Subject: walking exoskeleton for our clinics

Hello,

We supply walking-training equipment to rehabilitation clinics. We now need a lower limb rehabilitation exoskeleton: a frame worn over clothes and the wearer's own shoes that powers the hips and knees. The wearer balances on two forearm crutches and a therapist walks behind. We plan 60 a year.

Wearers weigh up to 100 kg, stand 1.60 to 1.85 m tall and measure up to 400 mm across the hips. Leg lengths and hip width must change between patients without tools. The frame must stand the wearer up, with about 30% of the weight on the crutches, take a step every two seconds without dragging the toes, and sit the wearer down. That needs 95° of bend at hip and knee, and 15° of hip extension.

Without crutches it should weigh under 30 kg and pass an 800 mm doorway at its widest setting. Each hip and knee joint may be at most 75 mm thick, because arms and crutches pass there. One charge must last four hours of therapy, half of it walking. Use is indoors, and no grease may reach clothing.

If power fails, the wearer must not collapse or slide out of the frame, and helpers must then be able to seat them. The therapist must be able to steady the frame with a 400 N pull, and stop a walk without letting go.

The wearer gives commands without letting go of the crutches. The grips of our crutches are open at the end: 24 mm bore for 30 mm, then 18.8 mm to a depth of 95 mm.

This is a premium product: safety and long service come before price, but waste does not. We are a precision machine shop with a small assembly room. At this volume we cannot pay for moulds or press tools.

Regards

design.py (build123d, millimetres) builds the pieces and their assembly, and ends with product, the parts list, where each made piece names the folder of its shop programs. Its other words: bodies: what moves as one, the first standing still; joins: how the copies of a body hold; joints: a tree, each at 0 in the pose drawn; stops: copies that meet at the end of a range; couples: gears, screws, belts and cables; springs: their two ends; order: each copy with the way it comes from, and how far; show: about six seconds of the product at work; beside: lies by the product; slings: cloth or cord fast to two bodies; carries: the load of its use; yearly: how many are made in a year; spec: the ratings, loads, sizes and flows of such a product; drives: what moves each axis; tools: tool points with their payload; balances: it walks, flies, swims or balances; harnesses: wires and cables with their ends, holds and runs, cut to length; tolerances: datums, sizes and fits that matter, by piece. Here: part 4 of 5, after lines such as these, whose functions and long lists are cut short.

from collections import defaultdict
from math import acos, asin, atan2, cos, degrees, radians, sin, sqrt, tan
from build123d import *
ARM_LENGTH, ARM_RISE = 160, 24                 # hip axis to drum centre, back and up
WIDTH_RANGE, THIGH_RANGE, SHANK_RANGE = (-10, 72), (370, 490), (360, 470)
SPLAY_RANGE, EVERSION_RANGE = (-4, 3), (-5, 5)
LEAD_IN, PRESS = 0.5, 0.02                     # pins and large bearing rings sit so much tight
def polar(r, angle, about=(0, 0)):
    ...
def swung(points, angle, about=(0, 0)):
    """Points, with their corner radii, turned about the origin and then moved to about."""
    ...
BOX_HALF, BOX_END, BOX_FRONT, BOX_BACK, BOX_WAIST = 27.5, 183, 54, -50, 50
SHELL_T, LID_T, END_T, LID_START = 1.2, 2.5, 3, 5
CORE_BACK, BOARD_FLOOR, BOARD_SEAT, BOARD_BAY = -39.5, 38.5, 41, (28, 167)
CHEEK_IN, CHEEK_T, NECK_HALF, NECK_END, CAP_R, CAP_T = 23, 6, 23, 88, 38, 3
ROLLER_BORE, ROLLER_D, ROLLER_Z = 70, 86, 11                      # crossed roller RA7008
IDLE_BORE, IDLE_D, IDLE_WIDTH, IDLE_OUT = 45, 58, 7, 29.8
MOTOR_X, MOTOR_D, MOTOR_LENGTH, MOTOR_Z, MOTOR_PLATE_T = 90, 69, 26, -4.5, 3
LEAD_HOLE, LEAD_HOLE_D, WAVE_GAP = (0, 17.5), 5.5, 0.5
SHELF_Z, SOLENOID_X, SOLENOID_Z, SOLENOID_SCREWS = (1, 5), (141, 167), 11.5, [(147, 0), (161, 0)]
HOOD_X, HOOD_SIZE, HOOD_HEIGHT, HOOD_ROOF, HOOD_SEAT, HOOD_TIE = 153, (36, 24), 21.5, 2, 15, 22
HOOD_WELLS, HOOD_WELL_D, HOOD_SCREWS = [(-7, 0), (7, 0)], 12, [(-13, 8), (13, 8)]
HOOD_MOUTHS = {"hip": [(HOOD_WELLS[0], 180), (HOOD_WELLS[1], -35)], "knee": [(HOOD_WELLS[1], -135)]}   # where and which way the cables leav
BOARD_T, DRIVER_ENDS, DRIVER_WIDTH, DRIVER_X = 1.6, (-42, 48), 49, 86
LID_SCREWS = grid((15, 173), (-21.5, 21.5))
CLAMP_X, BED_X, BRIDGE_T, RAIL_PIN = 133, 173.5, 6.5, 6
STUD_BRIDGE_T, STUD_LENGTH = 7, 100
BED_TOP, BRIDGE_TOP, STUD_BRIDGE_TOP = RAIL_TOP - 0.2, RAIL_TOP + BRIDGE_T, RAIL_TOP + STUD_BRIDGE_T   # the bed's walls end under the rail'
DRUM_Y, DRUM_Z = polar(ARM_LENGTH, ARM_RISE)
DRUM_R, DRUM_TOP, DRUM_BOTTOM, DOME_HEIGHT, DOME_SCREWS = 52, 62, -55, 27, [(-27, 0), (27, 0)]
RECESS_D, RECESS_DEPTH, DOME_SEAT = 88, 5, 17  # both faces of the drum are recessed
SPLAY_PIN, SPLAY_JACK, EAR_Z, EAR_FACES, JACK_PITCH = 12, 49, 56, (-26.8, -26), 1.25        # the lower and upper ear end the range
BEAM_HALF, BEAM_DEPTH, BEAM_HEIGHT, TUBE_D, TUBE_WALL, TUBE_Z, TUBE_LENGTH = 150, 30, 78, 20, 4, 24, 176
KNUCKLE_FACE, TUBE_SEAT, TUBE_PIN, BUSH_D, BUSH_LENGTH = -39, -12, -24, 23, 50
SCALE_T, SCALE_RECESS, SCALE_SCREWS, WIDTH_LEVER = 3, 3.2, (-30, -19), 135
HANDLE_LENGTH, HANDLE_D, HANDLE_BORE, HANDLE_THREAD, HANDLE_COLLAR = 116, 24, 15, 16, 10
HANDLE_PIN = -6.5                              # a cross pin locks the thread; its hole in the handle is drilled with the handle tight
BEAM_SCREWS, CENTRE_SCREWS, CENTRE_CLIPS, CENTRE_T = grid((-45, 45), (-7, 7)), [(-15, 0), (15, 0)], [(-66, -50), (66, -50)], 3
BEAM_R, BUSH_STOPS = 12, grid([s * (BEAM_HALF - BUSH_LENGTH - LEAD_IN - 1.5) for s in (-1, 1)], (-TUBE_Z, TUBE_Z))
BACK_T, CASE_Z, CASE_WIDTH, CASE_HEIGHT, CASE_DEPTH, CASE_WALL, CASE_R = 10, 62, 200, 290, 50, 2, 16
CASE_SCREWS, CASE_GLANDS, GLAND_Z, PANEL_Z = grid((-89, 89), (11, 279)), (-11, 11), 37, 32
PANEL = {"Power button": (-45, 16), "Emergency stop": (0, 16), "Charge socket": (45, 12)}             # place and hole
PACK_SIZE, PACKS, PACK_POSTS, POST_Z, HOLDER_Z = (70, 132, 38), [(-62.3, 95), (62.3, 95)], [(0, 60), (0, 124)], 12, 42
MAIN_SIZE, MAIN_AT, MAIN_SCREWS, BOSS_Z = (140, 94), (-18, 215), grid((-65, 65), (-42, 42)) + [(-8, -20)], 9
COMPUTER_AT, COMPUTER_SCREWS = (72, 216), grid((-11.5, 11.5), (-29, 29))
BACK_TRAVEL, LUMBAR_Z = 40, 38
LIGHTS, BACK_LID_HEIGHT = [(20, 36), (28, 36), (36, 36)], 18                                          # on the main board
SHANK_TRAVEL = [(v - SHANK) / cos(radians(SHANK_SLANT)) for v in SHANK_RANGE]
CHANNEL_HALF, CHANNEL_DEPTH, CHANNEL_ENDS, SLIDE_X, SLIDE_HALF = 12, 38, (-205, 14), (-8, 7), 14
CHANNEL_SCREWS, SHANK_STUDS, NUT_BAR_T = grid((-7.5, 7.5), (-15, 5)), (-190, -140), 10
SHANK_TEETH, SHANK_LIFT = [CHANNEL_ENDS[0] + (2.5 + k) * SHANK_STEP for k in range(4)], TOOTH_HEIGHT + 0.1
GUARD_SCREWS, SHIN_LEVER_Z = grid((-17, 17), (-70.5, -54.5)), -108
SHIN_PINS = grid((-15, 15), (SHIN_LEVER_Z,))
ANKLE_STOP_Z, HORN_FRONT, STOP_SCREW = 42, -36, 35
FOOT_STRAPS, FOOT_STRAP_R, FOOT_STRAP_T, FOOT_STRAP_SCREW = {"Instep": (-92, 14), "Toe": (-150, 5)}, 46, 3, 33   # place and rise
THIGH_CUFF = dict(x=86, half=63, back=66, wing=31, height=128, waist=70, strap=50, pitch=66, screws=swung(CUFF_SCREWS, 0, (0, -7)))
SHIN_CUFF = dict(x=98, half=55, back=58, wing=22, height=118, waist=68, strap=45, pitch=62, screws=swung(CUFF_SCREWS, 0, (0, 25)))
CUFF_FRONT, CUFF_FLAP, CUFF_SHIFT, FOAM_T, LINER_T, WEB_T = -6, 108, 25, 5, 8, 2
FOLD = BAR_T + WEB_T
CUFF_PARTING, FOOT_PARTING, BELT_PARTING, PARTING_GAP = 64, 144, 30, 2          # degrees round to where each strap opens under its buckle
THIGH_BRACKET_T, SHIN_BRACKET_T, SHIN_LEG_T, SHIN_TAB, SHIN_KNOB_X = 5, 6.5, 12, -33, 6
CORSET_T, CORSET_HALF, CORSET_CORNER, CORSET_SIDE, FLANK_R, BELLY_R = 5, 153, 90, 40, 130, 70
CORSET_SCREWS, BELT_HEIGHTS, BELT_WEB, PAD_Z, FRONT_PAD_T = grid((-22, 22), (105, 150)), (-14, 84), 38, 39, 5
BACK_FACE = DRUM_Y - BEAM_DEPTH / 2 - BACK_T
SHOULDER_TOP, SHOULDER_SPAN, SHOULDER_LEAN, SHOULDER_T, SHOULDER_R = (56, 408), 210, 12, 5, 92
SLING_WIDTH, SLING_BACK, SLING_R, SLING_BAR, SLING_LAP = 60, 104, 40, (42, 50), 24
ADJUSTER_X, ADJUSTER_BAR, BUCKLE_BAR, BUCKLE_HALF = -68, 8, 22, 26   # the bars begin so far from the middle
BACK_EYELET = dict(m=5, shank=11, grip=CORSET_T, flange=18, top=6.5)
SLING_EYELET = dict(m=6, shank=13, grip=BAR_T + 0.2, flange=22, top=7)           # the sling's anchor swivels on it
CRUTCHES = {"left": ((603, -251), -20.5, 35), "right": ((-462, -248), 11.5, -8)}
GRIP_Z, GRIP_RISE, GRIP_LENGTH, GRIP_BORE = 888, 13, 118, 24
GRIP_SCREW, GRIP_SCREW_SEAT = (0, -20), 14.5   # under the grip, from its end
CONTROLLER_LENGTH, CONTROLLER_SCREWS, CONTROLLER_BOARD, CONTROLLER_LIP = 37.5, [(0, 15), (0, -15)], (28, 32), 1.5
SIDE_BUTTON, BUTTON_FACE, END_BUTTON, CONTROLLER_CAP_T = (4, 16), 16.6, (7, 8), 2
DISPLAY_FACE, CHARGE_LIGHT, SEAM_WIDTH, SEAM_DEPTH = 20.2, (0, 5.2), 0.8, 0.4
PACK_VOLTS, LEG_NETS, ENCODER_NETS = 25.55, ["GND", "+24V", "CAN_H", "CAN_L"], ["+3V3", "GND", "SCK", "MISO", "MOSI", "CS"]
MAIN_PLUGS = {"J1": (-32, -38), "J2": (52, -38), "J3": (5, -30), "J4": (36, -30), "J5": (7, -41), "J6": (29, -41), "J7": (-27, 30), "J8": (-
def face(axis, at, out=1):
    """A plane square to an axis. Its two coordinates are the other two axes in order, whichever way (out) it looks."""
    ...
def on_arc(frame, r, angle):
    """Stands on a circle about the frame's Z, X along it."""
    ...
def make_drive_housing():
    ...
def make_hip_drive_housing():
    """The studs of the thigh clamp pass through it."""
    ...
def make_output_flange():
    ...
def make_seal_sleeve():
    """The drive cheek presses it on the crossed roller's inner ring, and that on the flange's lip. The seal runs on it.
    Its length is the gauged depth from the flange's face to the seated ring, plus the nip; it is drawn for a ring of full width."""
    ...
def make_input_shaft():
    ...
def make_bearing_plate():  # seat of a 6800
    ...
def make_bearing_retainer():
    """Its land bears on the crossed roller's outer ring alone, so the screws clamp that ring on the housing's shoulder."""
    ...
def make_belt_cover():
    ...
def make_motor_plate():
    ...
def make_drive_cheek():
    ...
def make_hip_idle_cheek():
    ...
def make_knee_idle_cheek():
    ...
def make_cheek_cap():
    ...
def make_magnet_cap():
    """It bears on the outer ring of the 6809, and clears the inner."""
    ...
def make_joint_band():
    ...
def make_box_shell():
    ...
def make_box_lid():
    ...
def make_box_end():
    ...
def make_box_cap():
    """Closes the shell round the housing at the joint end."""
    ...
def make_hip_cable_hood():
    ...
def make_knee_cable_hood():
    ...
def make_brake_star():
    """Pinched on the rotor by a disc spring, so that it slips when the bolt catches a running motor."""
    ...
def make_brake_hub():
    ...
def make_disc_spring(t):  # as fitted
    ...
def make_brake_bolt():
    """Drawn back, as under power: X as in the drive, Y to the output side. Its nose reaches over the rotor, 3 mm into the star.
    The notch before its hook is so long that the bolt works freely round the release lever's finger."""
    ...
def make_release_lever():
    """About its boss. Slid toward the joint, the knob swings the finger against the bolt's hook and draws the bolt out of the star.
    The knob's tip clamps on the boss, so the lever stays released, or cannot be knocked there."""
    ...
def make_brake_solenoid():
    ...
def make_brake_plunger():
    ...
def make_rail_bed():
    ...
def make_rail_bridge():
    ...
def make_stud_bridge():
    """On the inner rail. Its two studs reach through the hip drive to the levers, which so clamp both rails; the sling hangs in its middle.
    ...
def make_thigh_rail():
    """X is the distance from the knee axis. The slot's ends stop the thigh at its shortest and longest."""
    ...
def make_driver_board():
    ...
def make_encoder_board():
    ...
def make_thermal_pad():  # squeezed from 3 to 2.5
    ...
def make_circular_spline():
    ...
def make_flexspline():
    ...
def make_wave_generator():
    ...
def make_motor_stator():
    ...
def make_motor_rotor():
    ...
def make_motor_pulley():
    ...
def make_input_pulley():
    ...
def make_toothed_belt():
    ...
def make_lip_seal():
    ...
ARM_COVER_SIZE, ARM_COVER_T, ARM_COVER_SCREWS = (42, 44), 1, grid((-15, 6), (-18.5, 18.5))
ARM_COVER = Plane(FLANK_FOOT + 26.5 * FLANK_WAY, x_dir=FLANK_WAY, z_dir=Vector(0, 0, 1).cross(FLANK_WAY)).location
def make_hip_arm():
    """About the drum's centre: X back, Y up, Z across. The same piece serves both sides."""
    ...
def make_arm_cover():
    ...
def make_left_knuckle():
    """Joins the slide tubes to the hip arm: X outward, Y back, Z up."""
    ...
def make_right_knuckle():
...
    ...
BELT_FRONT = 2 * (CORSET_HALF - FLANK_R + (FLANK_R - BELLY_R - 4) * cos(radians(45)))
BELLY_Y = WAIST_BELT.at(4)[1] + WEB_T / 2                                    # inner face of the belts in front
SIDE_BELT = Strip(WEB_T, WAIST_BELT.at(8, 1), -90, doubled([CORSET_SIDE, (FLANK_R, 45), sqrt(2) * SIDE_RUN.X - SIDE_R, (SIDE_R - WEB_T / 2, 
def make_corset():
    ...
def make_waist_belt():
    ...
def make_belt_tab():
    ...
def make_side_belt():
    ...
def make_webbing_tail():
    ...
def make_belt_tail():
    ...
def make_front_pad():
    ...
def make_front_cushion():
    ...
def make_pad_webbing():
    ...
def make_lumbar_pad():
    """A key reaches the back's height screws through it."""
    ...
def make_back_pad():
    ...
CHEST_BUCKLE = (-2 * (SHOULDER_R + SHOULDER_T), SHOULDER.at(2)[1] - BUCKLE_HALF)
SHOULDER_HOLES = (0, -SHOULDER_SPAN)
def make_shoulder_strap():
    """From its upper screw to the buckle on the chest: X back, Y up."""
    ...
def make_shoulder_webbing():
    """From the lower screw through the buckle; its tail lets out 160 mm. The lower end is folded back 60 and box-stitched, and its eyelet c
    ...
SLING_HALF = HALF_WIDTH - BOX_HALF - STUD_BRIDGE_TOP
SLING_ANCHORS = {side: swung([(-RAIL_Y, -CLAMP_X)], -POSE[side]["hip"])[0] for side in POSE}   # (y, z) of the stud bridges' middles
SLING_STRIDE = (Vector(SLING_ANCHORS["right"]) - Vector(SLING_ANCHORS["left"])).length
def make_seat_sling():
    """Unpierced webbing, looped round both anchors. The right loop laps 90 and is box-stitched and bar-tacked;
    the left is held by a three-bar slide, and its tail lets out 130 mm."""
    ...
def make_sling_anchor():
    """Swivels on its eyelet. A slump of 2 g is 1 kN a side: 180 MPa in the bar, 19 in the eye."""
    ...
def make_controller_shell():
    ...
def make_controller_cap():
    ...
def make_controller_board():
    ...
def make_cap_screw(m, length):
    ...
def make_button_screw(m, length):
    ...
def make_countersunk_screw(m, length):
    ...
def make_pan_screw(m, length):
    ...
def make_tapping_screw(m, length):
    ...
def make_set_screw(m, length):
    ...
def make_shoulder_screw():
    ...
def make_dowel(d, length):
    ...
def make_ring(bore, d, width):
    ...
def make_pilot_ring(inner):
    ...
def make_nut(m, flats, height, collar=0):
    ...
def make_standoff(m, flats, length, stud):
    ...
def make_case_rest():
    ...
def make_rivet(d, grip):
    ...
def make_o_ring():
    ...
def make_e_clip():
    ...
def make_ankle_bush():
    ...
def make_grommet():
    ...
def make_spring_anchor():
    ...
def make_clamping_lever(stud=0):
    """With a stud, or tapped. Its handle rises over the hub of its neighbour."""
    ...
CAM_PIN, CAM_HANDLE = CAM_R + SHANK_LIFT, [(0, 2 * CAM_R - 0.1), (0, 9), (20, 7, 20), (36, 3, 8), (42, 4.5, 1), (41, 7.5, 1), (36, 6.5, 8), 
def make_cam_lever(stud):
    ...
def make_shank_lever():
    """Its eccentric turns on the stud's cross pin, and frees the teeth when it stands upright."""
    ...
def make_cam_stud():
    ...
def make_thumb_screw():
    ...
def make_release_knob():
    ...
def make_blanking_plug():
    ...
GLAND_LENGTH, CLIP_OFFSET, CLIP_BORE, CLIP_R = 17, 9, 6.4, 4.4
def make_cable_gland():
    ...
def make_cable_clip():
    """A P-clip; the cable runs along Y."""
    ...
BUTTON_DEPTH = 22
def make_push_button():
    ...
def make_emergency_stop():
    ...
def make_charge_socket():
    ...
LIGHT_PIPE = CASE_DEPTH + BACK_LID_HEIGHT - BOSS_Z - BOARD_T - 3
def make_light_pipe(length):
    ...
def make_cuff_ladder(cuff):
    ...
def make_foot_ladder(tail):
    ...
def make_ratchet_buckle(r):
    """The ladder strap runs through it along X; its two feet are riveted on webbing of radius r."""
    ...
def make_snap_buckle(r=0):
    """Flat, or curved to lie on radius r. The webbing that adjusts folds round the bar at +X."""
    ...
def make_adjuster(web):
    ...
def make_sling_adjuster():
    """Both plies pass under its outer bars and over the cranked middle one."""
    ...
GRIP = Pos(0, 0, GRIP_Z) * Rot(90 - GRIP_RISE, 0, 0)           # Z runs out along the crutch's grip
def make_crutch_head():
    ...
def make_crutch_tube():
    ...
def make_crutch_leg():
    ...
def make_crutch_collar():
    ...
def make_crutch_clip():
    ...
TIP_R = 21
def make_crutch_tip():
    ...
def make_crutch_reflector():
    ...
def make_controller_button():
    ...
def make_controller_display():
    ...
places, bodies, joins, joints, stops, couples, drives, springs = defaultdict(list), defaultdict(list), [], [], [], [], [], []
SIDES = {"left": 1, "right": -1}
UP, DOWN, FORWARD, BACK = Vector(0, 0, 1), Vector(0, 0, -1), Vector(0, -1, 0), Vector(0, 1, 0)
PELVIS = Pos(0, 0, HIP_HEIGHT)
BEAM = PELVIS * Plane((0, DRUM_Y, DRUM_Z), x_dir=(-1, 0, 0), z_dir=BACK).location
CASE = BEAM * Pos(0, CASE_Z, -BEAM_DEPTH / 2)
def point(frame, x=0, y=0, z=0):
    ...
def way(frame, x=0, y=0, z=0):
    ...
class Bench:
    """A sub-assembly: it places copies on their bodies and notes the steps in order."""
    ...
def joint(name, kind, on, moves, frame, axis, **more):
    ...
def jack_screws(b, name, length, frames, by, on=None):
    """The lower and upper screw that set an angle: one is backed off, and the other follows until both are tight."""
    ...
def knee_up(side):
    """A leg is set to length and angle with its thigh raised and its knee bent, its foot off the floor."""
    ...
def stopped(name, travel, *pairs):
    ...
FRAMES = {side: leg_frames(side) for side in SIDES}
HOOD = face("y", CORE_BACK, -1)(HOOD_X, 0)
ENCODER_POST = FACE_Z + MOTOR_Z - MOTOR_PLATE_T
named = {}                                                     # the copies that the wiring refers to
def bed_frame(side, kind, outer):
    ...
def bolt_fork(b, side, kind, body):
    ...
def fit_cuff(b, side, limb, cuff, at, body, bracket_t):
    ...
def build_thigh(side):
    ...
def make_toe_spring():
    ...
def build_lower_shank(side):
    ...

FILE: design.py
def build_leg(side):
    s, frames, body = SIDES[side], FRAMES[side], f"{side} shank"
    leg, b, shank, slant = build_thigh(side), Bench(f"{side} shank", body), frames["shank"], frames["slant"] * frames["outward"]
    block = b.put("Knee block", shank * frames["outward"])
    b.put("Knee guard", shank * Plane.XZ.offset(NECK_HALF).location)
    b.pattern("Button screw M4x8", shank, face("y", -NECK_HALF - 2, -1), GUARD_SCREWS)
    channel = b.put("Shank channel", slant, way(slant, x=-1))
    b.pattern("Countersunk screw M5x16", slant, face("x", SLIDE_X[1], -1), CHANNEL_SCREWS)
    g, slide = build_lower_shank(side)
    b.take(g, way(slant, x=-1))
    lock, studs, opened = f"{side} shank lock", [], knee_up(side)
    b.put("Nut bar", slant * Plane.YZ.offset(SLIDE_X[0] - NUT_BAR_T).location, way(slant, x=-1), lock)
    for k, z in enumerate(SHANK_STUDS, 1):
        name, at = f"{side} shank lever {k}", slant * face("x", CHANNEL_HALF + 1.6)(0, z) * Rot(0, 0, 90)
        washer = b.put("Washer M6", at * Pos(0, 0, -1.6))
        lever = b.copy("Shank lever", at, name)
        studs.append(b.copy("Shank lever stud", at, lock))
        b.step([lever, studs[-1]], way(at, z=1))
        joint(name, "hinge", lock, name, at * Pos(0, 0, CAM_PIN), (0, -1, 0), range=[0, 90], holds_by=[lever, studs[-1]])
        opened[name] = 90
    at = slant * Pos(0, 0, SHANK_STUDS[1])                      # only with both levers open does the slide lift off the teeth
    joint(lock, "slide", body, lock, at, (-1, 0, 0), range=[0, SHANK_LIFT], holds_by=[lever, washer], after=opened)
    stopped(lock, (0, SHANK_LIFT), (slide, channel), (lever, washer))
    joint(f"{side} shank length", "slide", lock, g.body, at, DOWN, range=SHANK_TRAVEL, holds_by=[channel, slide], after=opened | {lock: SHANK_LIFT})
    stopped(f"{side} shank length", SHANK_TRAVEL, (slide, studs[0]), (slide, studs[1]))
    at = shank * Pos(0, 0, SHIN_LEVER_Z) * frames["outward"]
    b.put(f"{side.capitalize()} shin bracket", at, way(at, x=1), travel=180)
    b.pattern("Shoulder screw", shank, face("x", s * CHEEK_IN, s), SHIN_PINS)   # their heads take the cuff's moment, the lever only keeps its depth
    b.put("Cam lever M6x20", shank * face("x", s * (CHEEK_IN + SHIN_LEG_T), s)(0, SHIN_LEVER_Z) * Rot(0, 0, -90 * s))
    b.put("Thumb screw", shank * face("y", -NECK_HALF - 25, -1)(s * SHIN_KNOB_X, SHIN_LEVER_Z))
    leg.take(b, way(shank, z=-1))
    bolt_fork(leg, side, "knee", body)
    fit_cuff(leg, side, "Shin", SHIN_CUFF, shank * Pos(-s * SHIN_REACH, 0, SHIN_LEVER_Z - SHIN_CUFF["screws"][0][1]), body, SHIN_BRACKET_T)
    return leg


def build_hip_side(b, side):
    s, frames, sliding, arm_body = SIDES[side], FRAMES[side], f"{side} slide", f"{side} hip arm"
    drum, outward, n = frames["drum"], (s, 0, 0), named.setdefault(side, {})
    g = Bench(f"{side} width slide", sliding)
    knuckle = g.put(f"{side.capitalize()} knuckle", drum)
    for z in (-TUBE_Z, TUBE_Z):
        g.put("Slide tube", drum * face("x", s * TUBE_SEAT, -s)(0, z), glue=knuckle)
        g.put("Dowel 5x28", drum * face("y", -14)(s * TUBE_PIN, z), press=knuckle)
    at = drum * Plane((0, BEAM_DEPTH / 2 - SCALE_RECESS, 0), x_dir=outward, z_dir=BACK).location
    scale_bar = g.put("Width scale", at)
    g.pattern("Countersunk screw M4x10", at, face("z", SCALE_T), [(x, 0) for x in SCALE_SCREWS])
    arm = n["arm"] = g.put("Hip arm", drum * Plane.YZ.location, outward, arm_body)
    at = drum * Plane.YZ.location * ARM_COVER
    g.put("Arm cover", at, body=arm_body)
    g.pattern("Button screw M3x4", at, face("z", ARM_COVER_T), ARM_COVER_SCREWS, arm_body)
    g.put("Dowel 12x80", drum * face("y", -34)(0, 0), body=arm_body, travel=100, press=arm)
    jacks, opened = jack_screws(g, f"{side} splay", 16, [drum * face("x", -s * (CHEEK_IN + 16), -s)(0, z) for z in (-SPLAY_JACK, SPLAY_JACK)], 4)
    top = drum * Pos(0, 0, DRUM_TOP)
    handle = g.put("Handle", top * frames["outward"], body=arm_body)
    g.put("Dowel 4x16", top * face("x", s * (CHEEK_IN - 16), s)(0, HANDLE_PIN), body=arm_body, press=arm)
    g.put("Handle grip", top * Pos(0, 0, HANDLE_COLLAR + 2), body=arm_body, travel=140, glue=handle)
    n["head"] = g.put("Handle head", top * Pos(0, 0, HANDLE_LENGTH), body=arm_body, glue=handle)
    n["button at"] = top * Pos(0, 0, HANDLE_LENGTH) * HEAD_FACE
    n["clip at"] = drum * face("z", DRUM_BOTTOM, -1)(0, 0) * Rot(0, 0, 90 + 95 * s)
    n["clip"] = g.put("Cable clip", n["clip at"], body=arm_body)
    g.put("Button screw M4x8", n["clip at"] * Pos(0, 0, 2), body=arm_body)
    b.take(g, outward, 160)
    lever = b.put("Clamping lever M6x20", BEAM * Pos(-s * WIDTH_LEVER, 0, BEAM_DEPTH / 2 - SCALE_RECESS + SCALE_T) * Rot(0, 0, 90))
    joint(f"{side} width", "slide", "pelvis", sliding, drum, outward, range=list(WIDTH_RANGE), holds_by=[lever, scale_bar])
    stopped(f"{side} width", WIDTH_RANGE, (scale_bar, lever))
    joint(f"{side} splay", "hinge", sliding, arm_body, drum, (0, -s, 0), range=list(SPLAY_RANGE), holds_by=[jacks[0], arm], after=knee_up(side) | opened)
    stopped(f"{side} splay", SPLAY_RANGE, (arm, knuckle))


def build_back():
    b, n = Bench("back unit", "back"), named.setdefault("back", {})
    b.put("Back case", CASE)
    plate = PELVIS * Plane((0, BACK_FACE + BACK_T, DRUM_Z), x_dir=(1, 0, 0), z_dir=FORWARD).location
    b.put("Back plate", plate)
    b.pattern("Countersunk screw M5x20", plate, face("z", BACK_T), [(x, CASE_Z + y) for x, y in CASE_SCREWS])
    main, computer = CASE * Pos(*MAIN_AT, BOSS_Z), CASE * Pos(*COMPUTER_AT, BOSS_Z)
    b.put("Main board", main)
    b.pattern("Button screw M3x6", main, face("z", BOARD_T), MAIN_SCREWS)
    b.put("Computer module", computer)
    b.pattern("Pan screw M2.5x6", computer, face("z", BOARD_T), COMPUTER_SCREWS)
    for name, (x, d) in PANEL.items():
        b.put(name, CASE * face("y", CASE_HEIGHT)(x, PANEL_Z))
        b.put(f"Panel nut M{d}", CASE * face("y", CASE_HEIGHT - CASE_WALL, -1)(x, PANEL_Z), travel=30)
    n["glands"] = b.pattern("Cable gland", CASE, face("y", 0, -1), [(x, GLAND_Z) for x in CASE_GLANDS])
    for x, y in PACKS:
        pack = b.put("Battery pack", CASE * Pos(x, y, CASE_WALL))
        b.put("Pack pad", CASE * Pos(x, y, CASE_WALL + PACK_SIZE[2]), glue=pack)
    b.pattern("Pack standoff", CASE, face("z", POST_Z), PACK_POSTS)
    return b


def fit_harness(b):
    """Corset, pads, belts, shoulder straps and seat sling."""
    def upright(x, y, z):
        return PELVIS * Plane((x, y, z), x_dir=(1, 0, 0), z_dir=FORWARD).location

    corset = b.put("Corset", PELVIS, FORWARD, travel=300)
    b.pattern("Back eyelet", PELVIS, face("y", BACK_FACE, -1), CORSET_SCREWS)
    b.pattern("Countersunk screw M5x14", PELVIS, face("y", BACK_FACE - BACK_EYELET["top"], -1), CORSET_SCREWS)
    b.put("Lumbar pad", upright(0, BACK_FACE - CORSET_T, LUMBAR_Z), glue=corset)
    b.put("Back pad", upright(0, BACK_FACE, 282), glue="Back plate-1")
    g = Bench("front of the corset", "back")
    pad = g.put("Front pad", upright(0, BELLY_Y + WEB_T + FRONT_PAD_T, PAD_Z))
    g.put("Front cushion", upright(0, BELLY_Y + WEB_T + FRONT_PAD_T + 8, PAD_Z), BACK, glue=pad)
    tapes = [g.put("Pad webbing", upright(x, BELLY_Y + WEB_T, PAD_Z), sew=pad) for x in (-38, 38)]
    belts = [g.put("Waist belt", PELVIS * Pos(0, 0, z), FORWARD, travel=160, sew=tapes) for z in BELT_HEIGHTS]
    for belt, z in zip(belts, BELT_HEIGHTS):
        g.put("Snap buckle", on_arc(PELVIS * Pos(BELT_FRONT / 2, BELLY_Y + BELLY_R, z), BELLY_R + WEB_T, -45 - BELT_PARTING), sew=belt)
        g.put("Belt adjuster", upright(ADJUSTER_X, BELLY_Y - WEB_T, z), sew=belt)
        for piece in ("Belt tab", "Side belt"):               # folded through buckle and adjuster; each lets out 130 mm
            g.put(piece, PELVIS * Pos(0, 0, z), "threaded", sew=corset)
    g.put("Belt tail", upright(*SIDE_BELT.at(8, 0.5, WEB_T / 2), BELT_HEIGHTS[0]) * Rot(0, -45, 0), sew="Side belt-1")
    for x in (-38, 38):
        at = upright(x, BELLY_Y - WEB_T, BELT_HEIGHTS[0] + 18)
        g.put("Webbing adjuster", at * Rot(0, 0, 90), sew=belts[0])
        g.put("Webbing tail", at * Rot(0, 90, 0), FORWARD, sew=belts[0])
    b.take(g, FORWARD, 300)
    for side, s in SIDES.items():
        at = PELVIS * Pos(s * SHOULDER_TOP[0], BACK_FACE, SHOULDER_TOP[1]) * Rot(0, -s * SHOULDER_LEAN, 0) * Plane.YZ.location
        strap = b.put("Shoulder strap", at, FORWARD)
        b.put("Shoulder buckle", at * Plane((*CHEST_BUCKLE, 0), x_dir=(0, -1, 0), z_dir=(-1, 0, 0)).location, sew=strap)
        b.put("Shoulder webbing", at, "threaded")
        for piece, y in zip(("Back eyelet", "Webbing eyelet"), SHOULDER_HOLES):
            b.put(piece, at * face("x", 0, -1)(y, 0), travel=20)
        b.pattern("Countersunk screw M5x14", at, face("x", -BACK_EYELET["top"], -1), [(y, 0) for y in SHOULDER_HOLES], travel=20)
    run = Vector(SLING_ANCHORS["right"]) - Vector(SLING_ANCHORS["left"])
    at = PELVIS * Pos(0, *SLING_ANCHORS["right"]) * Rot(degrees(atan2(run.Y, run.X)), 0, 0)
    g, ends = Bench("sling", "left inner clamp"), {"left": -SLING_STRIDE, "right": 0}
    anchors = [g.copy("Sling anchor", at * face("x", s * SLING_HALF, -s)(ends[side], 0) * Rot(0, 0, -90), f"{side} inner clamp") for side, s in SIDES.items()]
    slide = g.copy("Sling adjuster", at * face("x", SLING_HALF - FOLD)(SLING_BAR[1] + 28 - SLING_STRIDE, 0))
    g.step(anchors + [slide], UP)
    g.put("Seat sling", at, "threaded", clamp=slide)
    b.take(g, way(at, y=1), 250)
    for side in SIDES:
        at = bed_frame(side, "hip", False) * Pos(CLAMP_X, 0, STUD_BRIDGE_TOP)
        b.put("Sling eyelet", at, body=f"{side} inner clamp")
        b.put("Countersunk screw M6x14", at * Pos(0, 0, SLING_EYELET["top"]), body=f"{side} inner clamp")


CRUTCH_AT = {side: Pos(*tip, TIP_R * abs(sin(radians(lean)))) * Rot(0, lean, 0) * Rot(0, 0, turn) for side, (tip, lean, turn) in CRUTCHES.items()}
CONTROLLER = CRUTCH_AT["right"] * GRIP * Pos(0, 0, GRIP_LENGTH)
CRUTCH_PARTS = ("Crutch head", "Crutch tube", "Crutch leg", "Crutch collar", "Crutch clip", "Crutch tip")


def add_crutches(b):
    for side, at in CRUTCH_AT.items():
        g = Bench(f"{side} crutch", "pelvis")
        parts = [g.copy(piece, at) for piece in CRUTCH_PARTS]
        g.step(parts, UP)
        if side == "left":
            g.put("Crutch reflector", at * GRIP * Pos(0, 0, GRIP_LENGTH), glue=parts[0])
        else:
            g.put("Crutch cell", CONTROLLER * Pos(0, 0, -95), travel=110)
            shell = g.put("Controller shell", CONTROLLER)
            g.put("Tapping screw 2.2x9.5", CONTROLLER * face("y", -GRIP_SCREW_SEAT, -1)(*GRIP_SCREW), travel=30)
            g.put("Controller display", CONTROLLER * face("y", DISPLAY_FACE)(0, 15), glue=shell)
            for s in (-1, 1):
                g.put("Controller button", CONTROLLER * face("x", s * BUTTON_FACE, s)(*SIDE_BUTTON), glue=shell)
            g.put("Controller board", CONTROLLER * Plane((0, -4, 19.9), x_dir=(1, 0, 0), z_dir=(0, 1, 0)).location, way(CONTROLLER, z=1))   # plugged up outside, then slid in
            end = g.put("Controller cap", CONTROLLER * Pos(0, 0, CONTROLLER_LENGTH))
            g.put("Controller button", CONTROLLER * Pos(*END_BUTTON, CONTROLLER_LENGTH + CONTROLLER_CAP_T), glue=end)
            g.put("Charge light", CONTROLLER * Pos(*CHARGE_LIGHT, CONTROLLER_LENGTH + CONTROLLER_CAP_T), glue=end)
            g.pattern("Tapping screw 2.2x9.5", CONTROLLER, face("z", CONTROLLER_LENGTH + CONTROLLER_CAP_T), CONTROLLER_SCREWS)
        b.take(g, (SIDES[side], 0, 0), 200)


def build_all():
    b = Bench("exoskeleton", "pelvis")
    beam = b.put("Pelvic beam", BEAM)
    b.pattern("Set screw M3x5", BEAM, face("z", TUBE_D / 2 + 5.3), BUSH_STOPS)   # the bushes are pressed up to their tips
    for s in (-1, 1):
        bushes = b.pattern("Slide bush", BEAM, face("x", s * (BEAM_HALF - BUSH_LENGTH - LEAD_IN), s), [(-TUBE_Z, 0), (TUBE_Z, 0)])
        joins.extend([bush, beam, "press"] for bush in bushes)
    for side in SIDES:
        build_hip_side(b, side)
    at = BEAM * Pos(0, 0, BEAM_DEPTH / 2)
    g = Bench("centre plate", "pelvis")
    g.put("Centre plate", at)
    rests = g.pattern("Case rest", at, face("z", 0, -1), CASE_RESTS)
    g.pattern("Button screw M5x10", at, face("z", CENTRE_T), CASE_RESTS)
    b.take(g, BACK)
    b.pattern("Button screw M5x10", at, face("z", CENTRE_T), CENTRE_SCREWS)
    for (side, s), spot in zip(SIDES.items(), CENTRE_CLIPS):
        named[side]["plate clip at"] = clip = at * Pos(*spot, CENTRE_T) * Rot(0, 0, -90 + 20 * s)
        named[side]["plate clip"] = b.put("Cable clip", clip)
        b.put("Button screw M4x6", clip * Pos(0, 0, 2))
    b.take(build_back(), UP, 200)
    b.pattern("Washer M6", BEAM, face("z", -BEAM_DEPTH / 2 - BACK_T, -1), BEAM_SCREWS)
    screws = b.pattern("Button screw M6x25", BEAM, face("z", -BEAM_DEPTH / 2 - BACK_T - 1.6, -1), BEAM_SCREWS)
    joint("back height", "slide", "pelvis", "back", BEAM * Pos(0, 0, -BEAM_DEPTH / 2), (0, 1, 0), range=[0, BACK_TRAVEL], holds_by=[beam, "Back plate-1"])
    stopped("back height", (0, BACK_TRAVEL), ("Back case-1", rests[0]), ("Back plate-1", screws[0]))
    for side in SIDES:
        b.take(build_leg(side), (0, -DRUM_Y / ARM_LENGTH, -DRUM_Z / ARM_LENGTH), 100)
        bolt_fork(b, side, "hip", f"{side} hip arm")
    named["wired"] = f"Countersunk screw M6x16-{len(places['Countersunk screw M6x16'])}"
    for side, s in SIDES.items():
        named[side]["button"] = b.put("Handle button", named[side]["button at"], body=f"{side} hip arm", glue=named[side]["head"])
        at = FRAMES[side]["drum"] * face("x", s * CHEEK_IN, s)(0, 0) * FRAMES[side]["outward"]
        b.put("Drum dome", at, body=f"{side} hip arm")
        b.pattern("Cap screw M4x30", at, face("z", DOME_SEAT), DOME_SCREWS, f"{side} hip arm")
        for kind, body in (("hip", f"{side} upper thigh"), ("knee", f"{side} lower thigh")):
            at = FRAMES[side][kind] * HOOD
            named[f"{side} {kind}"]["hood"] = b.put(f"{kind.capitalize()} cable hood", at, body=body, travel=30)
            b.pattern("Cap screw M3x20", at, face("z", HOOD_SEAT), HOOD_SCREWS, body, 30)
            at = FRAMES[side][kind] * face("y", BOX_FRONT)(0, 0)
            b.put("Box lid", at, body=body)
            b.pattern("Countersunk screw M3x6", at, face("z", LID_T), LID_SCREWS, body)
    b.body = "back"                                            # all that follows rises with the back, save the sling and the crutches
    b.put("Pack holder", CASE * Pos(0, 0, HOLDER_Z))
    b.pattern("Button screw M4x8", CASE, face("z", HOLDER_Z + 2), PACK_POSTS)
    at = CASE * Pos(0, 0, CASE_DEPTH)
    lid = b.put("Back lid", at)
    b.pattern("Cap screw M4x16", at, face("z", 8), CASE_SCREWS)
    joins.extend([pipe, lid, "glue"] for pipe in b.pattern("Light pipe", at, face("z", BACK_LID_HEIGHT), swung(LIGHTS, 0, MAIN_AT)))
    fit_harness(b)
    add_crutches(b)
    return b.steps


def copies(piece, shape):
    return [at * shape for at in places[piece]]


order = build_all()


# ======================================================================== wiring
# Rails:   VBAT 25.55 V from two 7S2P packs, 15 A fuse each; charged at 29.4 V, 2 A in 6 to 8 hours through a 3 A fuse and a diode.
#          LEG_L and LEG_R: VBAT through a 15 A fuse, a soft-start transistor and a 16 A relay each, down AWG16 silicone and XT30 (2+2) plugs, 15 A without end.
#          A leg draws 5 A while it lifts and 11 A rising, and is held to 12 A over any second; 21 A for 0.6 s, with both motors at their rating, the fuse bears.
#          +5V 1 A (computer, buzzer) and +3V3 on the main board, behind the power button and a 1 A fuse.
#          AUX on each driver: the leg's rail through a 0.5 A fuse, for the brake (1 A plug, AWG28) and the +12V and +3V3 regulators.
# Charge:  a step and its pause take 2 s: 5 A for 0.8 s in the leg that lifts, 1 A in the other and 0.4 A for boards and brakes are 3.4 A; standing or seated 0.8 A.
#          80% of 11.4 Ah lasts 4.3 hours of therapy, half of it walking, or 2.7 hours of unbroken walking. With 20% left the buzzer sounds and she may only
#          walk to a seat and sit down; the controller won't stand her up again, so the packs are never run down to where the brakes fall.
# Motors:  each on the bridge of the driver in its own box, 10 A rated and 20 A for seconds, by AWG16 and an MR30 plug.
# Brakes:  each solenoid on J6 of its own driver, 0.25 A. Under 17 V the driver's regulator shuts down and the bolt falls, without software:
#          so after the emergency stop, the power button, a flat pack, a blown fuse or a broken lead. The driver also drops it when the bus falls silent.
#          Before she stands up, each motor is turned against its fallen bolt: a hand release that was left open, or a star that slips early, bars the start.
# Sensors: a motor and a joint encoder on each driver's SPI; tilt sensor on the main board; the drivers answer on CAN.
# Stop:    each contact of the emergency stop carries one leg's relay coil and the other leg's transistor, so either cuts both legs. A dropped relay
#          empties its leg through 2.2 ohm, 13 A at most. The controller reads both leg rails, and tries relays and transistors singly at each start.
#          The handle buttons open to end a walk, as does a broken lead; the controller keeps the relays off while the charger is plugged in.
harnesses = []


def socket(board, ref, **more):
    return {"board": board, "ref": ref, **more}


def leads(on, frame, at, out, row, pitch, by="lead"):
    return {"on": on, "by": by, "at": point(frame, *at), "out": way(frame, *out), "row": way(frame, *row), "pitch": pitch}


def gripped(by, frame, at, along):
    return {"by": by, "at": point(frame, *at), "along": way(frame, *along)}


def led(frame, *points):
    return [point(frame, *p) for p in points]


def straight_through(nets, size, colours, amps, a="a", b="b"):
    return [[net, f"{a}.{k}", f"{b}.{k}", f"{size} {colour}", amps] for k, (net, colour) in enumerate(zip(nets, colours.split()), 1)]


def lead(name, after, a, b, length, points, wires, cover=None):
    harnesses.append({"name": name, "after": after, "ends": {"a": a, "b": b}, "runs": [{"via": ["a", length, *points, "b"], **({"cover": cover} if cover else {})}], "wires": wires})


def supply_and_bus(plus):
    return {"wires": straight_through(["GND", plus], "AWG16 silicone", "black red", 15),
            "cables": [{"kind": "2x0.34 twisted pair, flex", "d": 2.4, "from": "a", "to": "b", "cores": [["CAN_H", "3", "3", "yellow", 0.05], ["CAN_L", "4", "4", "green", 0.05]]}]}


def wire_drive(side, kind):
    n, unit, title = named[f"{side} {kind}"], FRAMES[side][kind], f"{side.capitalize()} {kind}"
    lead(f"{title} motor", n["boarded"], socket(n["driver"], "J3"), leads(n["stator"], unit, (*polar(MOTOR_D / 2, 25, (MOTOR_X, 0)), MOTOR_Z + 1.5), (1, 0, 0), (0, 1, 0), 2.4),
         70, led(unit, (155, 32, -1), (146, 16, -3)), straight_through("UVW", "AWG16 silicone", "red yellow blue", 10))
    lead(f"{title} brake", n["boarded"], socket(n["driver"], "J6"), leads(n["solenoid"], unit, (SOLENOID_X[0] + 3, 7.5, 9), (0, 1, 0), (1, 0, 0), 1.5),
         80, led(unit, (128, 51, 8), (143, 46, 8), (144, 30, 9)), straight_through(["AUX", "BRAKE"], "AWG28 PTFE", "red black", 0.25), "twisted")
    for which, ref, length, points in (("joint", "J4", 70, [(36, 41, -12), (31, 34.5, -16.5), (20, 24, -16.5), (6, 19.5, -16), (*LEAD_HOLE, -21)]),
                                       ("motor", "J5", 60, [(63, 40, -23), (64, 18, -22.5)])):
        lead(f"{title} {which} encoder", n["boarded"], socket(n["driver"], ref, keyed="by its length"), socket(n[f"{which} encoder"], "J1", fitted_in_place=which == "joint"), length, led(unit, *points),
             straight_through(ENCODER_NETS[:5] + [f"CS_{which.upper()}>CS"], "AWG30 PTFE", "red black yellow green blue white", 0.02), "twisted")


def wire_leg(side):
    s, frames, n, hip, knee, letter = SIDES[side], FRAMES[side], named[side], named[f"{side} hip"], named[f"{side} knee"], side[0].upper()
    k, drum = list(SIDES).index(side), frames["drum"]

    def hood(kind, which):
        (well, heading), at, by = HOOD_MOUTHS[kind][which], frames[kind] * HOOD, named[f"{side} {kind}"]["hood"]
        return {"tie": by, "after": by, "at": point(at, *polar(HOOD_TIE, heading, well), HOOD_HEIGHT - HOOD_ROOF - 3.4), "along": way(at, *polar(1, heading))}

    def bay(kind, well, z):
        """From the hood under the solenoid's shelf to the driver."""
        x = HOOD_X + HOOD_WELLS[well][0]
        return led(frames[kind], (x, CORE_BACK - 4, 0), (x, -28, -1), (x, -4, -12), (x + 2, 16, -11), (157, 36, z))

    trunk = supply_and_bus(f"LEG_{letter}>+24V")
    trunk["wires"] += straight_through([f"HANDLE_{letter}", "GND"], "AWG26 PTFE", "black black", 0.01, "input", "button")
    harnesses.append({
        "name": f"{side.capitalize()} trunk", "after": named["wired"], **trunk,
        "ends": {"a": socket("Main board-1", f"J{3 + k}", fitted_in_place=True, keyed="by its side"), "b": socket(hip["driver"], "J1", keyed="male, the outlet female"),
                 "input": socket("Main board-1", f"J{5 + k}", fitted_in_place=True, keyed="by its side"),
                 "button": leads(n["button"], n["button at"], (0, 0, -BUTTON_DEPTH), DOWN, (1, 0, 0), 3, "solder")},
        "holds": {"fork": {"at": point(CASE, CASE_GLANDS[k], 140, GLAND_Z), "along": way(CASE, y=1)},
                  "case": gripped(named["back"]["glands"][k], CASE, (CASE_GLANDS[k], -5.5, GLAND_Z), (0, 1, 0)),
                  "plate": gripped(n["plate clip"], n["plate clip at"], (CLIP_OFFSET, 0, CLIP_R), (0, 1, 0)),
                  "drum": gripped(n["clip"], n["clip at"], (CLIP_OFFSET, 0, CLIP_R), (0, 1, 0)), "hip": hood("hip", 0)},
        "runs": [["a", 55, "fork"], {"via": ["input", 45, "fork"], "cover": "twisted"},
                 {"via": ["fork", 150, "case", 190, *led(BEAM, (-s * 22, -10, 55)), "plate", 230, "drum", 320, *led(drum, (s * 45, -30, -90)), *led(frames["hip"], (70, -75, 0)), "hip"], "cover": "sleeve"},
                 ["hip", 135, *bay("hip", 0, 10), "b"],
                 {"via": ["button", 325, *led(drum, (0, 0, DRUM_TOP + HANDLE_LENGTH + 8), (0, 0, 52), (s * 12, 0, 36), (s * 30, 0, 10), (s * (CHEEK_IN + 3), 0, -51)), "drum"], "cover": "sleeve"}]})   # under the dome
    harnesses.append({
        "name": f"{side.capitalize()} thigh link", "after": named["wired"], **supply_and_bus("+24V"),
        "ends": {"a": socket(hip["driver"], "J2", keyed="female, the inlet male"), "b": socket(knee["driver"], "J1")},
        "holds": {"hip": hood("hip", 1), "knee": hood("knee", 0)},
        "runs": [["a", 130, *bay("hip", 1, -10)[::-1], "hip"],
                 {"via": ["hip", 320, *led(frames["knee"], (200, -56, 28), (135, -58, 35), (100, -56, 32), (76, -57, 4), (108, -56, -25)), "knee"], "cover": "sleeve"},   # a flat loop on the box's back
                 ["knee", 135, *bay("knee", 1, 10), "b"]]})


def wire_back():
    main, after = "Main board-1", named["wired"]
    for k, (x, y) in enumerate(PACKS):
        at = (MAIN_AT[0] + MAIN_PLUGS[f"J{k + 1}"][0], y + PACK_SIZE[1] / 2 - 12, CASE_WALL + PACK_SIZE[2])
        lead(f"Pack {k + 1}", "Pack holder-1", socket(main, f"J{k + 1}", keyed="either fits"), leads(f"Battery pack-{k + 1}", CASE, at, UP, (1, 0, 0), 5), 55, [],
             straight_through(["GND", f"PACK_{'LR'[k]}"], "AWG16 silicone", "black red", 10))
    for name, ref, length, wires in (("Power button", "J7", 35, straight_through(["KEY", "VSW"], "AWG24 silicone", "red orange", 0.4)),
                                     ("Emergency stop", "J8", 45, straight_through(["VSW", "STOP_L", "VSW", "STOP_R"], "AWG24 silicone", "orange yellow orange white", 0.03)),
                                     ("Charge socket", "J9", 35, straight_through(["CHARGE", "GND"], "AWG18 silicone", "red black", 2))):
        lead(name, after, socket(main, ref), leads(f"{name}-1", CASE, (PANEL[name][0], CASE_HEIGHT - BUTTON_DEPTH, PANEL_Z), (0, -1, 0), (1, 0, 0), 3, "solder"), length, [], wires)
    lead("Computer", after, socket(main, "J10"), leads("Computer module-1", CASE * Pos(*COMPUTER_AT, BOSS_Z), (0, -19.5, BOARD_T + 6), UP, (1, 0, 0), 2, "JST PH 4"), 55, [],
         straight_through(["+5V", "GND", "TX", "RX"], "AWG26 PTFE", "red black yellow green", 0.4))

def wire_crutch():
    board, after, thin = "Controller board-1", "Controller button-2", "AWG30 silicone"
    lead("Crutch cell", after, socket(board, "J2"), leads("Crutch cell-1", CONTROLLER, (0, 0, -26), UP, (1, 0, 0), 2), 105, [], straight_through(["CELL", "GND"], thin, "red black", 0.5))
    lead("Crutch display", after, socket(board, "J3"), leads("Controller display-1", CONTROLLER, (0, DISPLAY_FACE - 3, 12), (0, -1, 0), (1, 0, 0), 1), 60, [],
         straight_through(["+3V3", "GND", "SCL", "SDA"], thin, "red black yellow green", 0.02))
    buttons = {net: leads(f"Controller button-{k}", CONTROLLER, (s * (BUTTON_FACE - 7), *SIDE_BUTTON), (-s, 0, 0), UP, 1.5) for k, net, s in ((1, "MODE", -1), (2, "RUN", 1))}
    buttons["POWER"] = leads("Controller button-3", CONTROLLER, (*END_BUTTON, CONTROLLER_LENGTH + CONTROLLER_CAP_T - 7), DOWN, (1, 0, 0), 1.5)
    harnesses.append({"name": "Crutch buttons", "after": after, "ends": {"a": socket(board, "J4"), **buttons}, "runs": [["a", 55 if net == "POWER" else 68, net] for net in buttons],
                      "wires": [[name, f"a.{2 * k + pin}", f"{net}.{pin}", f"{thin} {colour}", 0.01] for k, net in enumerate(("MODE", "POWER", "RUN"))
                                for pin, name, colour in ((1, net, "white"), (2, "GND", "black"))]})


for side in SIDES:
    wire_drive(side, "hip")
    wire_drive(side, "knee")
    wire_leg(side)
wire_back()
wire_crutch()

if __name__ == "__main__":
    assembly = Compound(children=[
        *copies("Pelvic beam", make_pelvic_beam()),  # Pelvic beam
        *copies("Slide bush", make_ring(TUBE_D + 0.08, BUSH_D + 0.06, BUSH_LENGTH)),  # Slide bush
        *copies("Left knuckle", make_left_knuckle()),  # Left knuckle
        *copies("Slide tube", make_slide_tube()),  # Slide tube
        *copies("Dowel 5x28", make_dowel(5, 28)),  # Dowel 5x28
        *copies("Width scale", make_width_scale()),  # Width scale
        *copies("Countersunk screw M4x10", make_countersunk_screw(4, 10)),  # Countersunk screw M4x10
        *copies("Hip arm", make_hip_arm()),  # Hip arm
        *copies("Arm cover", make_arm_cover()),  # Arm cover
        *copies("Dowel 12x80", make_dowel(12, 80)),  # Dowel 12x80
        *copies("Set screw M8x16", make_set_screw(8, 16)),  # Set screw M8x16
        *copies("Handle", make_handle()),  # Handle
        *copies("Dowel 4x16", make_dowel(4, 16)),  # Dowel 4x16
        *copies("Handle grip", make_handle_grip()),  # Handle grip
        *copies("Handle head", make_handle_head()),  # Handle head
        *copies("Handle button", make_push_button()),  # Handle button
        *copies("Cable clip", make_cable_clip()),  # Cable clip
        *copies("Button screw M4x8", make_button_screw(4, 8)),  # Button screw M4x8
        *copies("Drum dome", make_drum_dome()),  # Drum dome
        *copies("Cap screw M4x30", make_cap_screw(4, 30)),  # Cap screw M4x30
        *copies("Clamping lever M6x20", make_clamping_lever(20)),  # Clamping lever M6x20
        *copies("Right knuckle", make_right_knuckle()),  # Right knuckle
        *copies("Centre plate", make_centre_plate()),  # Centre plate
        *copies("Case rest", make_case_rest()),  # Case rest
        *copies("Button screw M5x10", make_button_screw(5, 10)),  # Button screw M5x10
        *copies("Button screw M4x6", make_button_screw(4, 6)),  # Button screw M4x6
        *copies("Back case", make_back_case()),  # Back case
        *copies("Back plate", make_back_plate()),  # Back plate
        *copies("Countersunk screw M5x16", make_countersunk_screw(5, 16)),  # Countersunk screw M5x16
        *copies("Main board", make_main_board()),  # Main board
        *copies("Button screw M3x6", make_button_screw(3, 6)),  # Button screw M3x6
        *copies("Computer module", make_computer_module()),  # Computer module
        *copies("Pan screw M2.5x6", make_pan_screw(2.5, 6)),  # Pan screw M2.5x6
        *copies("Power button", make_push_button()),  # Power button
        *copies("Panel nut M16", make_nut(16, 19, 3)),  # Panel nut M16
        *copies("Emergency stop", make_emergency_stop()),  # Emergency stop
        *copies("Charge socket", make_charge_socket()),  # Charge socket
        *copies("Panel nut M12", make_nut(12, 15, 3)),  # Panel nut M12
        *copies("Cable gland", make_cable_gland()),  # Cable gland
        *copies("Battery pack", make_battery_pack()),  # Battery pack
        *copies("Pack pad", make_pack_pad()),  # Pack pad
        *copies("Pack standoff", make_standoff(4, 7, HOLDER_Z - POST_Z, 8)),  # Pack standoff
        *copies("Drive housing", make_drive_housing()),  # Drive housing
        *copies("Hip drive housing", make_hip_drive_housing()),  # Hip drive housing
        *copies("Joint band", make_joint_band()),  # Joint band
        *copies("Button screw M3x4", make_button_screw(3, 4)),  # Button screw M3x4
        *copies("Crossed roller inner ring", make_ring(ROLLER_BORE, 77, 8)),  # Crossed roller inner ring
        *copies("Crossed roller outer ring", make_ring(77.1, ROLLER_D, 8)),  # Crossed roller outer ring
        *copies("Output flange", make_output_flange()),  # Output flange
        *copies("Seal sleeve", make_seal_sleeve()),  # Seal sleeve
        *copies("Bearing retainer", make_bearing_retainer()),  # Bearing retainer
        *copies("Countersunk screw M3x10", make_countersunk_screw(3, 10)),  # Countersunk screw M3x10
        *copies("Lip seal", make_lip_seal()),  # Lip seal
        *copies("Wave washer", make_ring(12.6, 15.7, WAVE_GAP + 0.2)),  # Wave washer
        *copies("688 inner ring", make_pilot_ring(True)),  # 688 inner ring
        *copies("688 outer ring", make_pilot_ring(False)),  # 688 outer ring
        *copies("Flexspline", make_flexspline()),  # Flexspline
        *copies("Cap screw M4x10", make_cap_screw(4, 10)),  # Cap screw M4x10
        *copies("Circular spline", make_circular_spline()),  # Circular spline
        *copies("Input shaft", make_input_shaft()),  # Input shaft
        *copies("Wave generator", make_wave_generator()),  # Wave generator
        *copies("Countersunk screw M3x8", make_countersunk_screw(3, 8)),  # Countersunk screw M3x8
        *copies("Bearing plate", make_bearing_plate()),  # Bearing plate
        *copies("O-ring", make_o_ring()),  # O-ring
        *copies("6800 inner ring", make_ring(10, 12.9, 5)),  # 6800 inner ring
        *copies("6800 outer ring", make_ring(13, 19, 5)),  # 6800 outer ring
        *copies("Cap screw M3x16", make_cap_screw(3, 16)),  # Cap screw M3x16
        *copies("Input pulley", make_input_pulley()),  # Input pulley
        *copies("Set screw M3x5", make_set_screw(3, 5)),  # Set screw M3x5
        *copies("Motor stator", make_motor_stator()),  # Motor stator
        *copies("Motor rotor", make_motor_rotor()),  # Motor rotor
        *copies("Motor plate", make_motor_plate()),  # Motor plate
        *copies("Motor pulley", make_motor_pulley()),  # Motor pulley
        *copies("Encoder magnet", make_ring(0, 6, 2.5)),  # Encoder magnet
        *copies("Brake star", make_brake_star()),  # Brake star
        *copies("Hip brake spring", make_disc_spring(0.5)),  # Hip brake spring
        *copies("Knee brake spring", make_disc_spring(0.6)),  # Knee brake spring
        *copies("Brake hub", make_brake_hub()),  # Brake hub
        *copies("Brake solenoid", make_brake_solenoid()),  # Brake solenoid
        *copies("Brake plunger", make_brake_plunger()),  # Brake plunger
        *copies("Brake bolt", make_brake_bolt()),  # Brake bolt
        *copies("Release lever", make_release_lever()),  # Release lever
        *copies("Release knob", make_release_knob()),  # Release knob
        *copies("Blanking plug", make_blanking_plug()),  # Blanking plug
        *copies("Toothed belt", make_toothed_belt()),  # Toothed belt
        *copies("Encoder standoff", make_standoff(2, 3.5, ENCODER_POST, 2.5)),  # Encoder standoff
        *copies("Encoder board", make_encoder_board()),  # Encoder board
        *copies("Pan screw M2x5", make_pan_screw(2, 5)),  # Pan screw M2x5
        *copies("Belt cover", make_belt_cover()),  # Belt cover
        *copies("Grommet", make_grommet()),  # Grommet
        *copies("Thermal pad", make_thermal_pad()),  # Thermal pad
        *copies("Driver board", make_driver_board()),  # Driver board
        *copies("Box shell", make_box_shell()),  # Box shell
        *copies("Box end", make_box_end()),  # Box end
        *copies("Box cap", make_box_cap()),  # Box cap
        *copies("Dowel 4x12", make_dowel(4, 12)),  # Dowel 4x12
        *copies("Drive cheek", make_drive_cheek()),  # Drive cheek
        *copies("Countersunk screw M5x14", make_countersunk_screw(5, 14)),  # Countersunk screw M5x14
        *copies("Cheek cap", make_cheek_cap()),  # Cheek cap
        *copies("6809 inner ring", make_ring(IDLE_BORE, 49, IDLE_WIDTH)),  # 6809 inner ring
        *copies("6809 outer ring", make_ring(49.1, IDLE_D, IDLE_WIDTH)),  # 6809 outer ring
        *copies("Hip idle cheek", make_hip_idle_cheek()),  # Hip idle cheek
        *copies("Magnet cap", make_magnet_cap()),  # Magnet cap
        *copies("Rail bed", make_rail_bed()),  # Rail bed
        *copies("Dowel 6x8", make_dowel(RAIL_PIN, 8)),  # Dowel 6x8
        *copies("Dowel 6x10", make_dowel(RAIL_PIN, 10)),  # Dowel 6x10
        *copies("Button screw M6x25", make_button_screw(6, 25)),  # Button screw M6x25
        *copies("Knee idle cheek", make_knee_idle_cheek()),  # Knee idle cheek
        *copies("Thigh rail", make_thigh_rail()),  # Thigh rail
        *copies("Thigh bracket", make_thigh_bracket()),  # Thigh bracket
        *copies("Button screw M6x30", make_button_screw(6, 30)),  # Button screw M6x30
        *copies("Rail bridge", make_rail_bridge()),  # Rail bridge
        *copies("Stud bridge", make_stud_bridge()),  # Stud bridge
        *copies("Clamp stud", make_dowel(6, STUD_LENGTH)),  # Clamp stud
        *copies("Thigh lever", make_clamping_lever()),  # Thigh lever
        *copies("Cam lever M6x30", make_cam_lever(30)),  # Cam lever M6x30
        *copies("Thigh shell", make_thigh_shell()),  # Thigh shell
        *copies("Thigh strap", make_thigh_strap()),  # Thigh strap
        *copies("Thigh tab", make_thigh_tab()),  # Thigh tab
        *copies("Thigh ladder", make_cuff_ladder(THIGH_CUFF)),  # Thigh ladder
        *copies("Thigh ratchet", make_ratchet_buckle(THIGH_CUFF["half"] + WEB_T)),  # Thigh ratchet
        *copies("Rivet 3x3", make_rivet(3, 3)),  # Rivet 3x3
        *copies("Thigh pad", make_thigh_pad()),  # Thigh pad
        *copies("Countersunk screw M5x20", make_countersunk_screw(5, 20)),  # Countersunk screw M5x20
        *copies("Washer M5", make_ring(5.3, 10, 1)),  # Washer M5
        *copies("Locknut M5", make_nut(5, 8, 4.7, 1.5)),  # Locknut M5
        *copies("Thigh liner", make_thigh_liner()),  # Thigh liner
        *copies("Knee block", make_knee_block()),  # Knee block
        *copies("Knee guard", make_knee_guard()),  # Knee guard
        *copies("Shank channel", make_shank_channel()),  # Shank channel
        *copies("Shank slide", make_shank_slide()),  # Shank slide
        *copies("Ankle tongue", make_ankle_tongue()),  # Ankle tongue
        *copies("Ankle bush", make_ankle_bush()),  # Ankle bush
        *copies("Spring anchor", make_spring_anchor()),  # Spring anchor
        *copies("Ankle pin", make_ankle_pin()),  # Ankle pin
        *copies("E-clip", make_e_clip()),  # E-clip
        *copies("Stop anvil", make_stop_anvil()),  # Stop anvil
        *copies("Countersunk screw M4x12", make_countersunk_screw(4, 12)),  # Countersunk screw M4x12
        *copies("Set screw M8x35", make_set_screw(8, STOP_SCREW)),  # Set screw M8x35
        *copies("Thin nut M8", make_nut(8, 13, 4)),  # Thin nut M8
        *copies("Set screw M8x12", make_set_screw(8, 12)),  # Set screw M8x12
        *copies("Spring mast", make_spring_mast()),  # Spring mast
        *copies("Toe spring", make_toe_spring()),  # Toe spring
        *copies("Left footplate", make_left_footplate()),  # Left footplate
        *copies("Left foot bracket", make_left_foot_bracket()),  # Left foot bracket
        *copies("Right foot bracket", make_right_foot_bracket()),  # Right foot bracket
        *copies("Tread", make_tread()),  # Tread
        *copies("Heel cup", make_heel_cup()),  # Heel cup
        *copies("Countersunk screw M4x8", make_countersunk_screw(4, 8)),  # Countersunk screw M4x8
        *copies("Instep strap", make_instep_strap()),  # Instep strap
        *copies("Instep tab", make_instep_tab()),  # Instep tab
        *copies("Foot pad", make_foot_pad()),  # Foot pad
        *copies("Foot eyelet", make_foot_eyelet()),  # Foot eyelet
        *copies("Left instep ladder", make_foot_ladder((200, -19))),  # Left instep ladder
        *copies("Foot ratchet", make_ratchet_buckle(FOOT_STRAP_R + FOOT_STRAP_T)),  # Foot ratchet
        *copies("Rivet 3x4", make_rivet(3, 4)),  # Rivet 3x4
        *copies("Toe strap", make_toe_strap()),  # Toe strap
        *copies("Toe tab", make_toe_tab()),  # Toe tab
        *copies("Left toe ladder", make_foot_ladder((150, -44))),  # Left toe ladder
        *copies("Eversion pin", make_dowel(8, 55)),  # Eversion pin
        *copies("Washer M6", make_ring(6.4, 12, 1.6)),  # Washer M6
        *copies("Nut bar", make_nut_bar()),  # Nut bar
        *copies("Shank lever", make_shank_lever()),  # Shank lever
        *copies("Shank lever stud", make_cam_stud()),  # Shank lever stud
        *copies("Left shin bracket", make_left_shin_bracket()),  # Left shin bracket
        *copies("Right shin bracket", make_right_shin_bracket()),  # Right shin bracket
        *copies("Shoulder screw", make_shoulder_screw()),  # Shoulder screw
        *copies("Cam lever M6x20", make_cam_lever(20)),  # Cam lever M6x20
        *copies("Thumb screw", make_thumb_screw()),  # Thumb screw
        *copies("Countersunk screw M6x16", make_countersunk_screw(6, 16)),  # Countersunk screw M6x16
        *copies("Shin shell", make_shin_shell()),  # Shin shell
        *copies("Shin strap", make_shin_strap()),  # Shin strap
        *copies("Shin tab", make_shin_tab()),  # Shin tab
        *copies("Shin ladder", make_cuff_ladder(SHIN_CUFF)),  # Shin ladder
        *copies("Shin ratchet", make_ratchet_buckle(SHIN_CUFF["half"] + WEB_T)),  # Shin ratchet
        *copies("Shin pad", make_shin_pad()),  # Shin pad
        *copies("Shin liner", make_shin_liner()),  # Shin liner
        *copies("Right footplate", make_right_footplate()),  # Right footplate
        *copies("Right instep ladder", make_foot_ladder((54, -55))),  # Right instep ladder
        *copies("Right toe ladder", make_foot_ladder((95, -62))),  # Right toe ladder
        *copies("Hip cable hood", make_hip_cable_hood()),  # Hip cable hood
        *copies("Knee cable hood", make_knee_cable_hood()),  # Knee cable hood
        *copies("Cap screw M3x20", make_cap_screw(3, 20)),  # Cap screw M3x20
        *copies("Box lid", make_box_lid()),  # Box lid
        *copies("Countersunk screw M3x6", make_countersunk_screw(3, 6)),  # Countersunk screw M3x6
        *copies("Pack holder", make_pack_holder()),  # Pack holder
        *copies("Back lid", make_back_lid()),  # Back lid
        *copies("Cap screw M4x16", make_cap_screw(4, 16)),  # Cap screw M4x16
        *copies("Light pipe", make_light_pipe(LIGHT_PIPE)),  # Light pipe
        *copies("Corset", make_corset()),  # Corset
        *copies("Back eyelet", make_back_eyelet()),  # Back eyelet
        *copies("Lumbar pad", make_lumbar_pad()),  # Lumbar pad
        *copies("Back pad", make_back_pad()),  # Back pad
        *copies("Front pad", make_front_pad()),  # Front pad
        *copies("Front cushion", make_front_cushion()),  # Front cushion
        *copies("Pad webbing", make_pad_webbing()),  # Pad webbing
        *copies("Waist belt", make_waist_belt()),  # Waist belt
        *copies("Belt tab", make_belt_tab()),  # Belt tab
        *copies("Side belt", make_side_belt()),  # Side belt
        *copies("Belt tail", make_belt_tail()),  # Belt tail
        *copies("Webbing tail", make_webbing_tail()),  # Webbing tail
        *copies("Snap buckle", make_snap_buckle(BELLY_R + WEB_T)),  # Snap buckle
        *copies("Belt adjuster", make_adjuster(BELT_WEB)),  # Belt adjuster
        *copies("Webbing adjuster", make_adjuster(25)),  # Webbing adjuster
        *copies("Shoulder strap", make_shoulder_strap()),  # Shoulder strap
        *copies("Shoulder buckle", make_snap_buckle()),  # Shoulder buckle
        *copies("Shoulder webbing", make_shoulder_webbing()),  # Shoulder webbing
        *copies("Webbing eyelet", make_webbing_eyelet()),  # Webbing eyelet
        *copies("Sling anchor", make_sling_anchor()),  # Sling anchor
        *copies("Sling adjuster", make_sling_adjuster()),  # Sling adjuster
        *copies("Seat sling", make_seat_sling()),  # Seat sling
        *copies("Sling eyelet", make_sling_eyelet()),  # Sling eyelet
        *copies("Countersunk screw M6x14", make_countersunk_screw(6, 14)),  # Countersunk screw M6x14
        *copies("Crutch head", make_crutch_head()),  # Crutch head
        *copies("Crutch tube", make_crutch_tube()),  # Crutch tube
        *copies("Crutch leg", make_crutch_leg()),  # Crutch leg
        *copies("Crutch collar", make_crutch_collar()),  # Crutch collar
        *copies("Crutch clip", make_crutch_clip()),  # Crutch clip
        *copies("Crutch tip", make_crutch_tip()),  # Crutch tip
        *copies("Crutch reflector", make_crutch_reflector()),  # Crutch reflector
        *copies("Crutch cell", make_ring(0, 18.6, 69)),  # Crutch cell
        *copies("Controller shell", make_controller_shell()),  # Controller shell
        *copies("Tapping screw 2.2x9.5", make_tapping_screw(2.2, 9.5)),  # Tapping screw 2.2x9.5
        *copies("Controller board", make_controller_board()),  # Controller board
        *copies("Controller display", make_controller_display()),  # Controller display
        *copies("Controller button", make_controller_button()),  # Controller button
        *copies("Controller cap", make_controller_cap()),  # Controller cap
        *copies("Charge light", make_light_pipe(4)),  # Charge light
    ])

# ======================================================================== the product
HARD, SOFT, SHEET = "aluminium 7075-T6", "aluminium 6061-T6", "aluminium 5052-H32"
ANODISED, COATED, PLASTIC, CLOTH, BLUE = "black anodised", "#2b2c2e paint", "black plastic", "#18181a fabric", "#1238b4 plastic"
MADE = {
    (HARD, ANODISED): ["Drive housing", "Hip drive housing", "Output flange", "Bearing plate", "Bearing retainer", "Belt cover", "Drive cheek", "Hip idle cheek", "Knee idle cheek", "Rail bed", "Rail bridge",
                       "Thigh rail", "Hip arm", "Left knuckle", "Right knuckle", "Knee block", "Shank channel", "Shank slide", "Ankle tongue", "Left foot bracket", "Right foot bracket",
                       "Left footplate", "Right footplate", "Back plate", "Handle", "Thigh bracket", "Left shin bracket", "Right shin bracket", "Stud bridge",
                       "Nut bar", "Spring mast", "Foot eyelet", "Back eyelet", "Webbing eyelet", "Sling anchor", "Seal sleeve", "Release lever"],
    (SOFT, ANODISED): ["Cheek cap", "Magnet cap", "Motor plate", "Pelvic beam", "Back case"],
    (SHEET, COATED): ["Box shell", "Box end", "Centre plate", "Knee guard", "Pack holder", "Thigh shell", "Shin shell"],
    (SHEET, "#3a3b3d paint"): ["Box lid", "Arm cover"],
    (SHEET, "#0d5c78 anodised"): ["Joint band"],
    ("alloy steel 42CrMo4", "blackened steel"): ["Input shaft", "Brake bolt", "Stop anvil"],
    ("stainless steel 303", "stainless steel"): ["Ankle pin", "Brake hub", "Sling eyelet"],
    ("alloy steel 42CrMo4", "chrome"): ["Slide tube"],
    ("stainless steel 304", "stainless steel"): ["Width scale"],
    ("spring steel", "blackened steel"): ["Toe spring", "Brake star"],
    ("PA12", PLASTIC): ["Drum dome", "Handle head", "Back lid", "Heel cup", "Controller shell", "Controller cap", "Box cap", "Hip cable hood", "Knee cable hood"],
    ("rubber", "black rubber"): ["Tread"],
    ("fabric", CLOTH): ["Corset", "Front pad", "Waist belt", "Pad webbing", "Shoulder strap", "Seat sling", "Thigh strap", "Shin strap", "Instep strap", "Toe strap",
                        "Thigh liner", "Shin liner", "Thigh tab", "Shin tab", "Instep tab", "Toe tab", "Belt tab",
                        "Side belt", "Belt tail", "Webbing tail", "Shoulder webbing"],
    ("foam", CLOTH): ["Back pad", "Lumbar pad", "Front cushion", "Thigh pad", "Shin pad", "Foot pad", "Pack pad"],
    ("FR4", "green"): ["Main board", "Driver board", "Encoder board", "Controller board"],
}


def thread(d, pitch, start, end, male=True):
    return {"male": male, "d": d, "pitch": pitch, "from": list(start), "to": list(end)}


def stud(d, pitch, length):
    return [thread(d, pitch, (0, 0, 0), (0, 0, -length))]
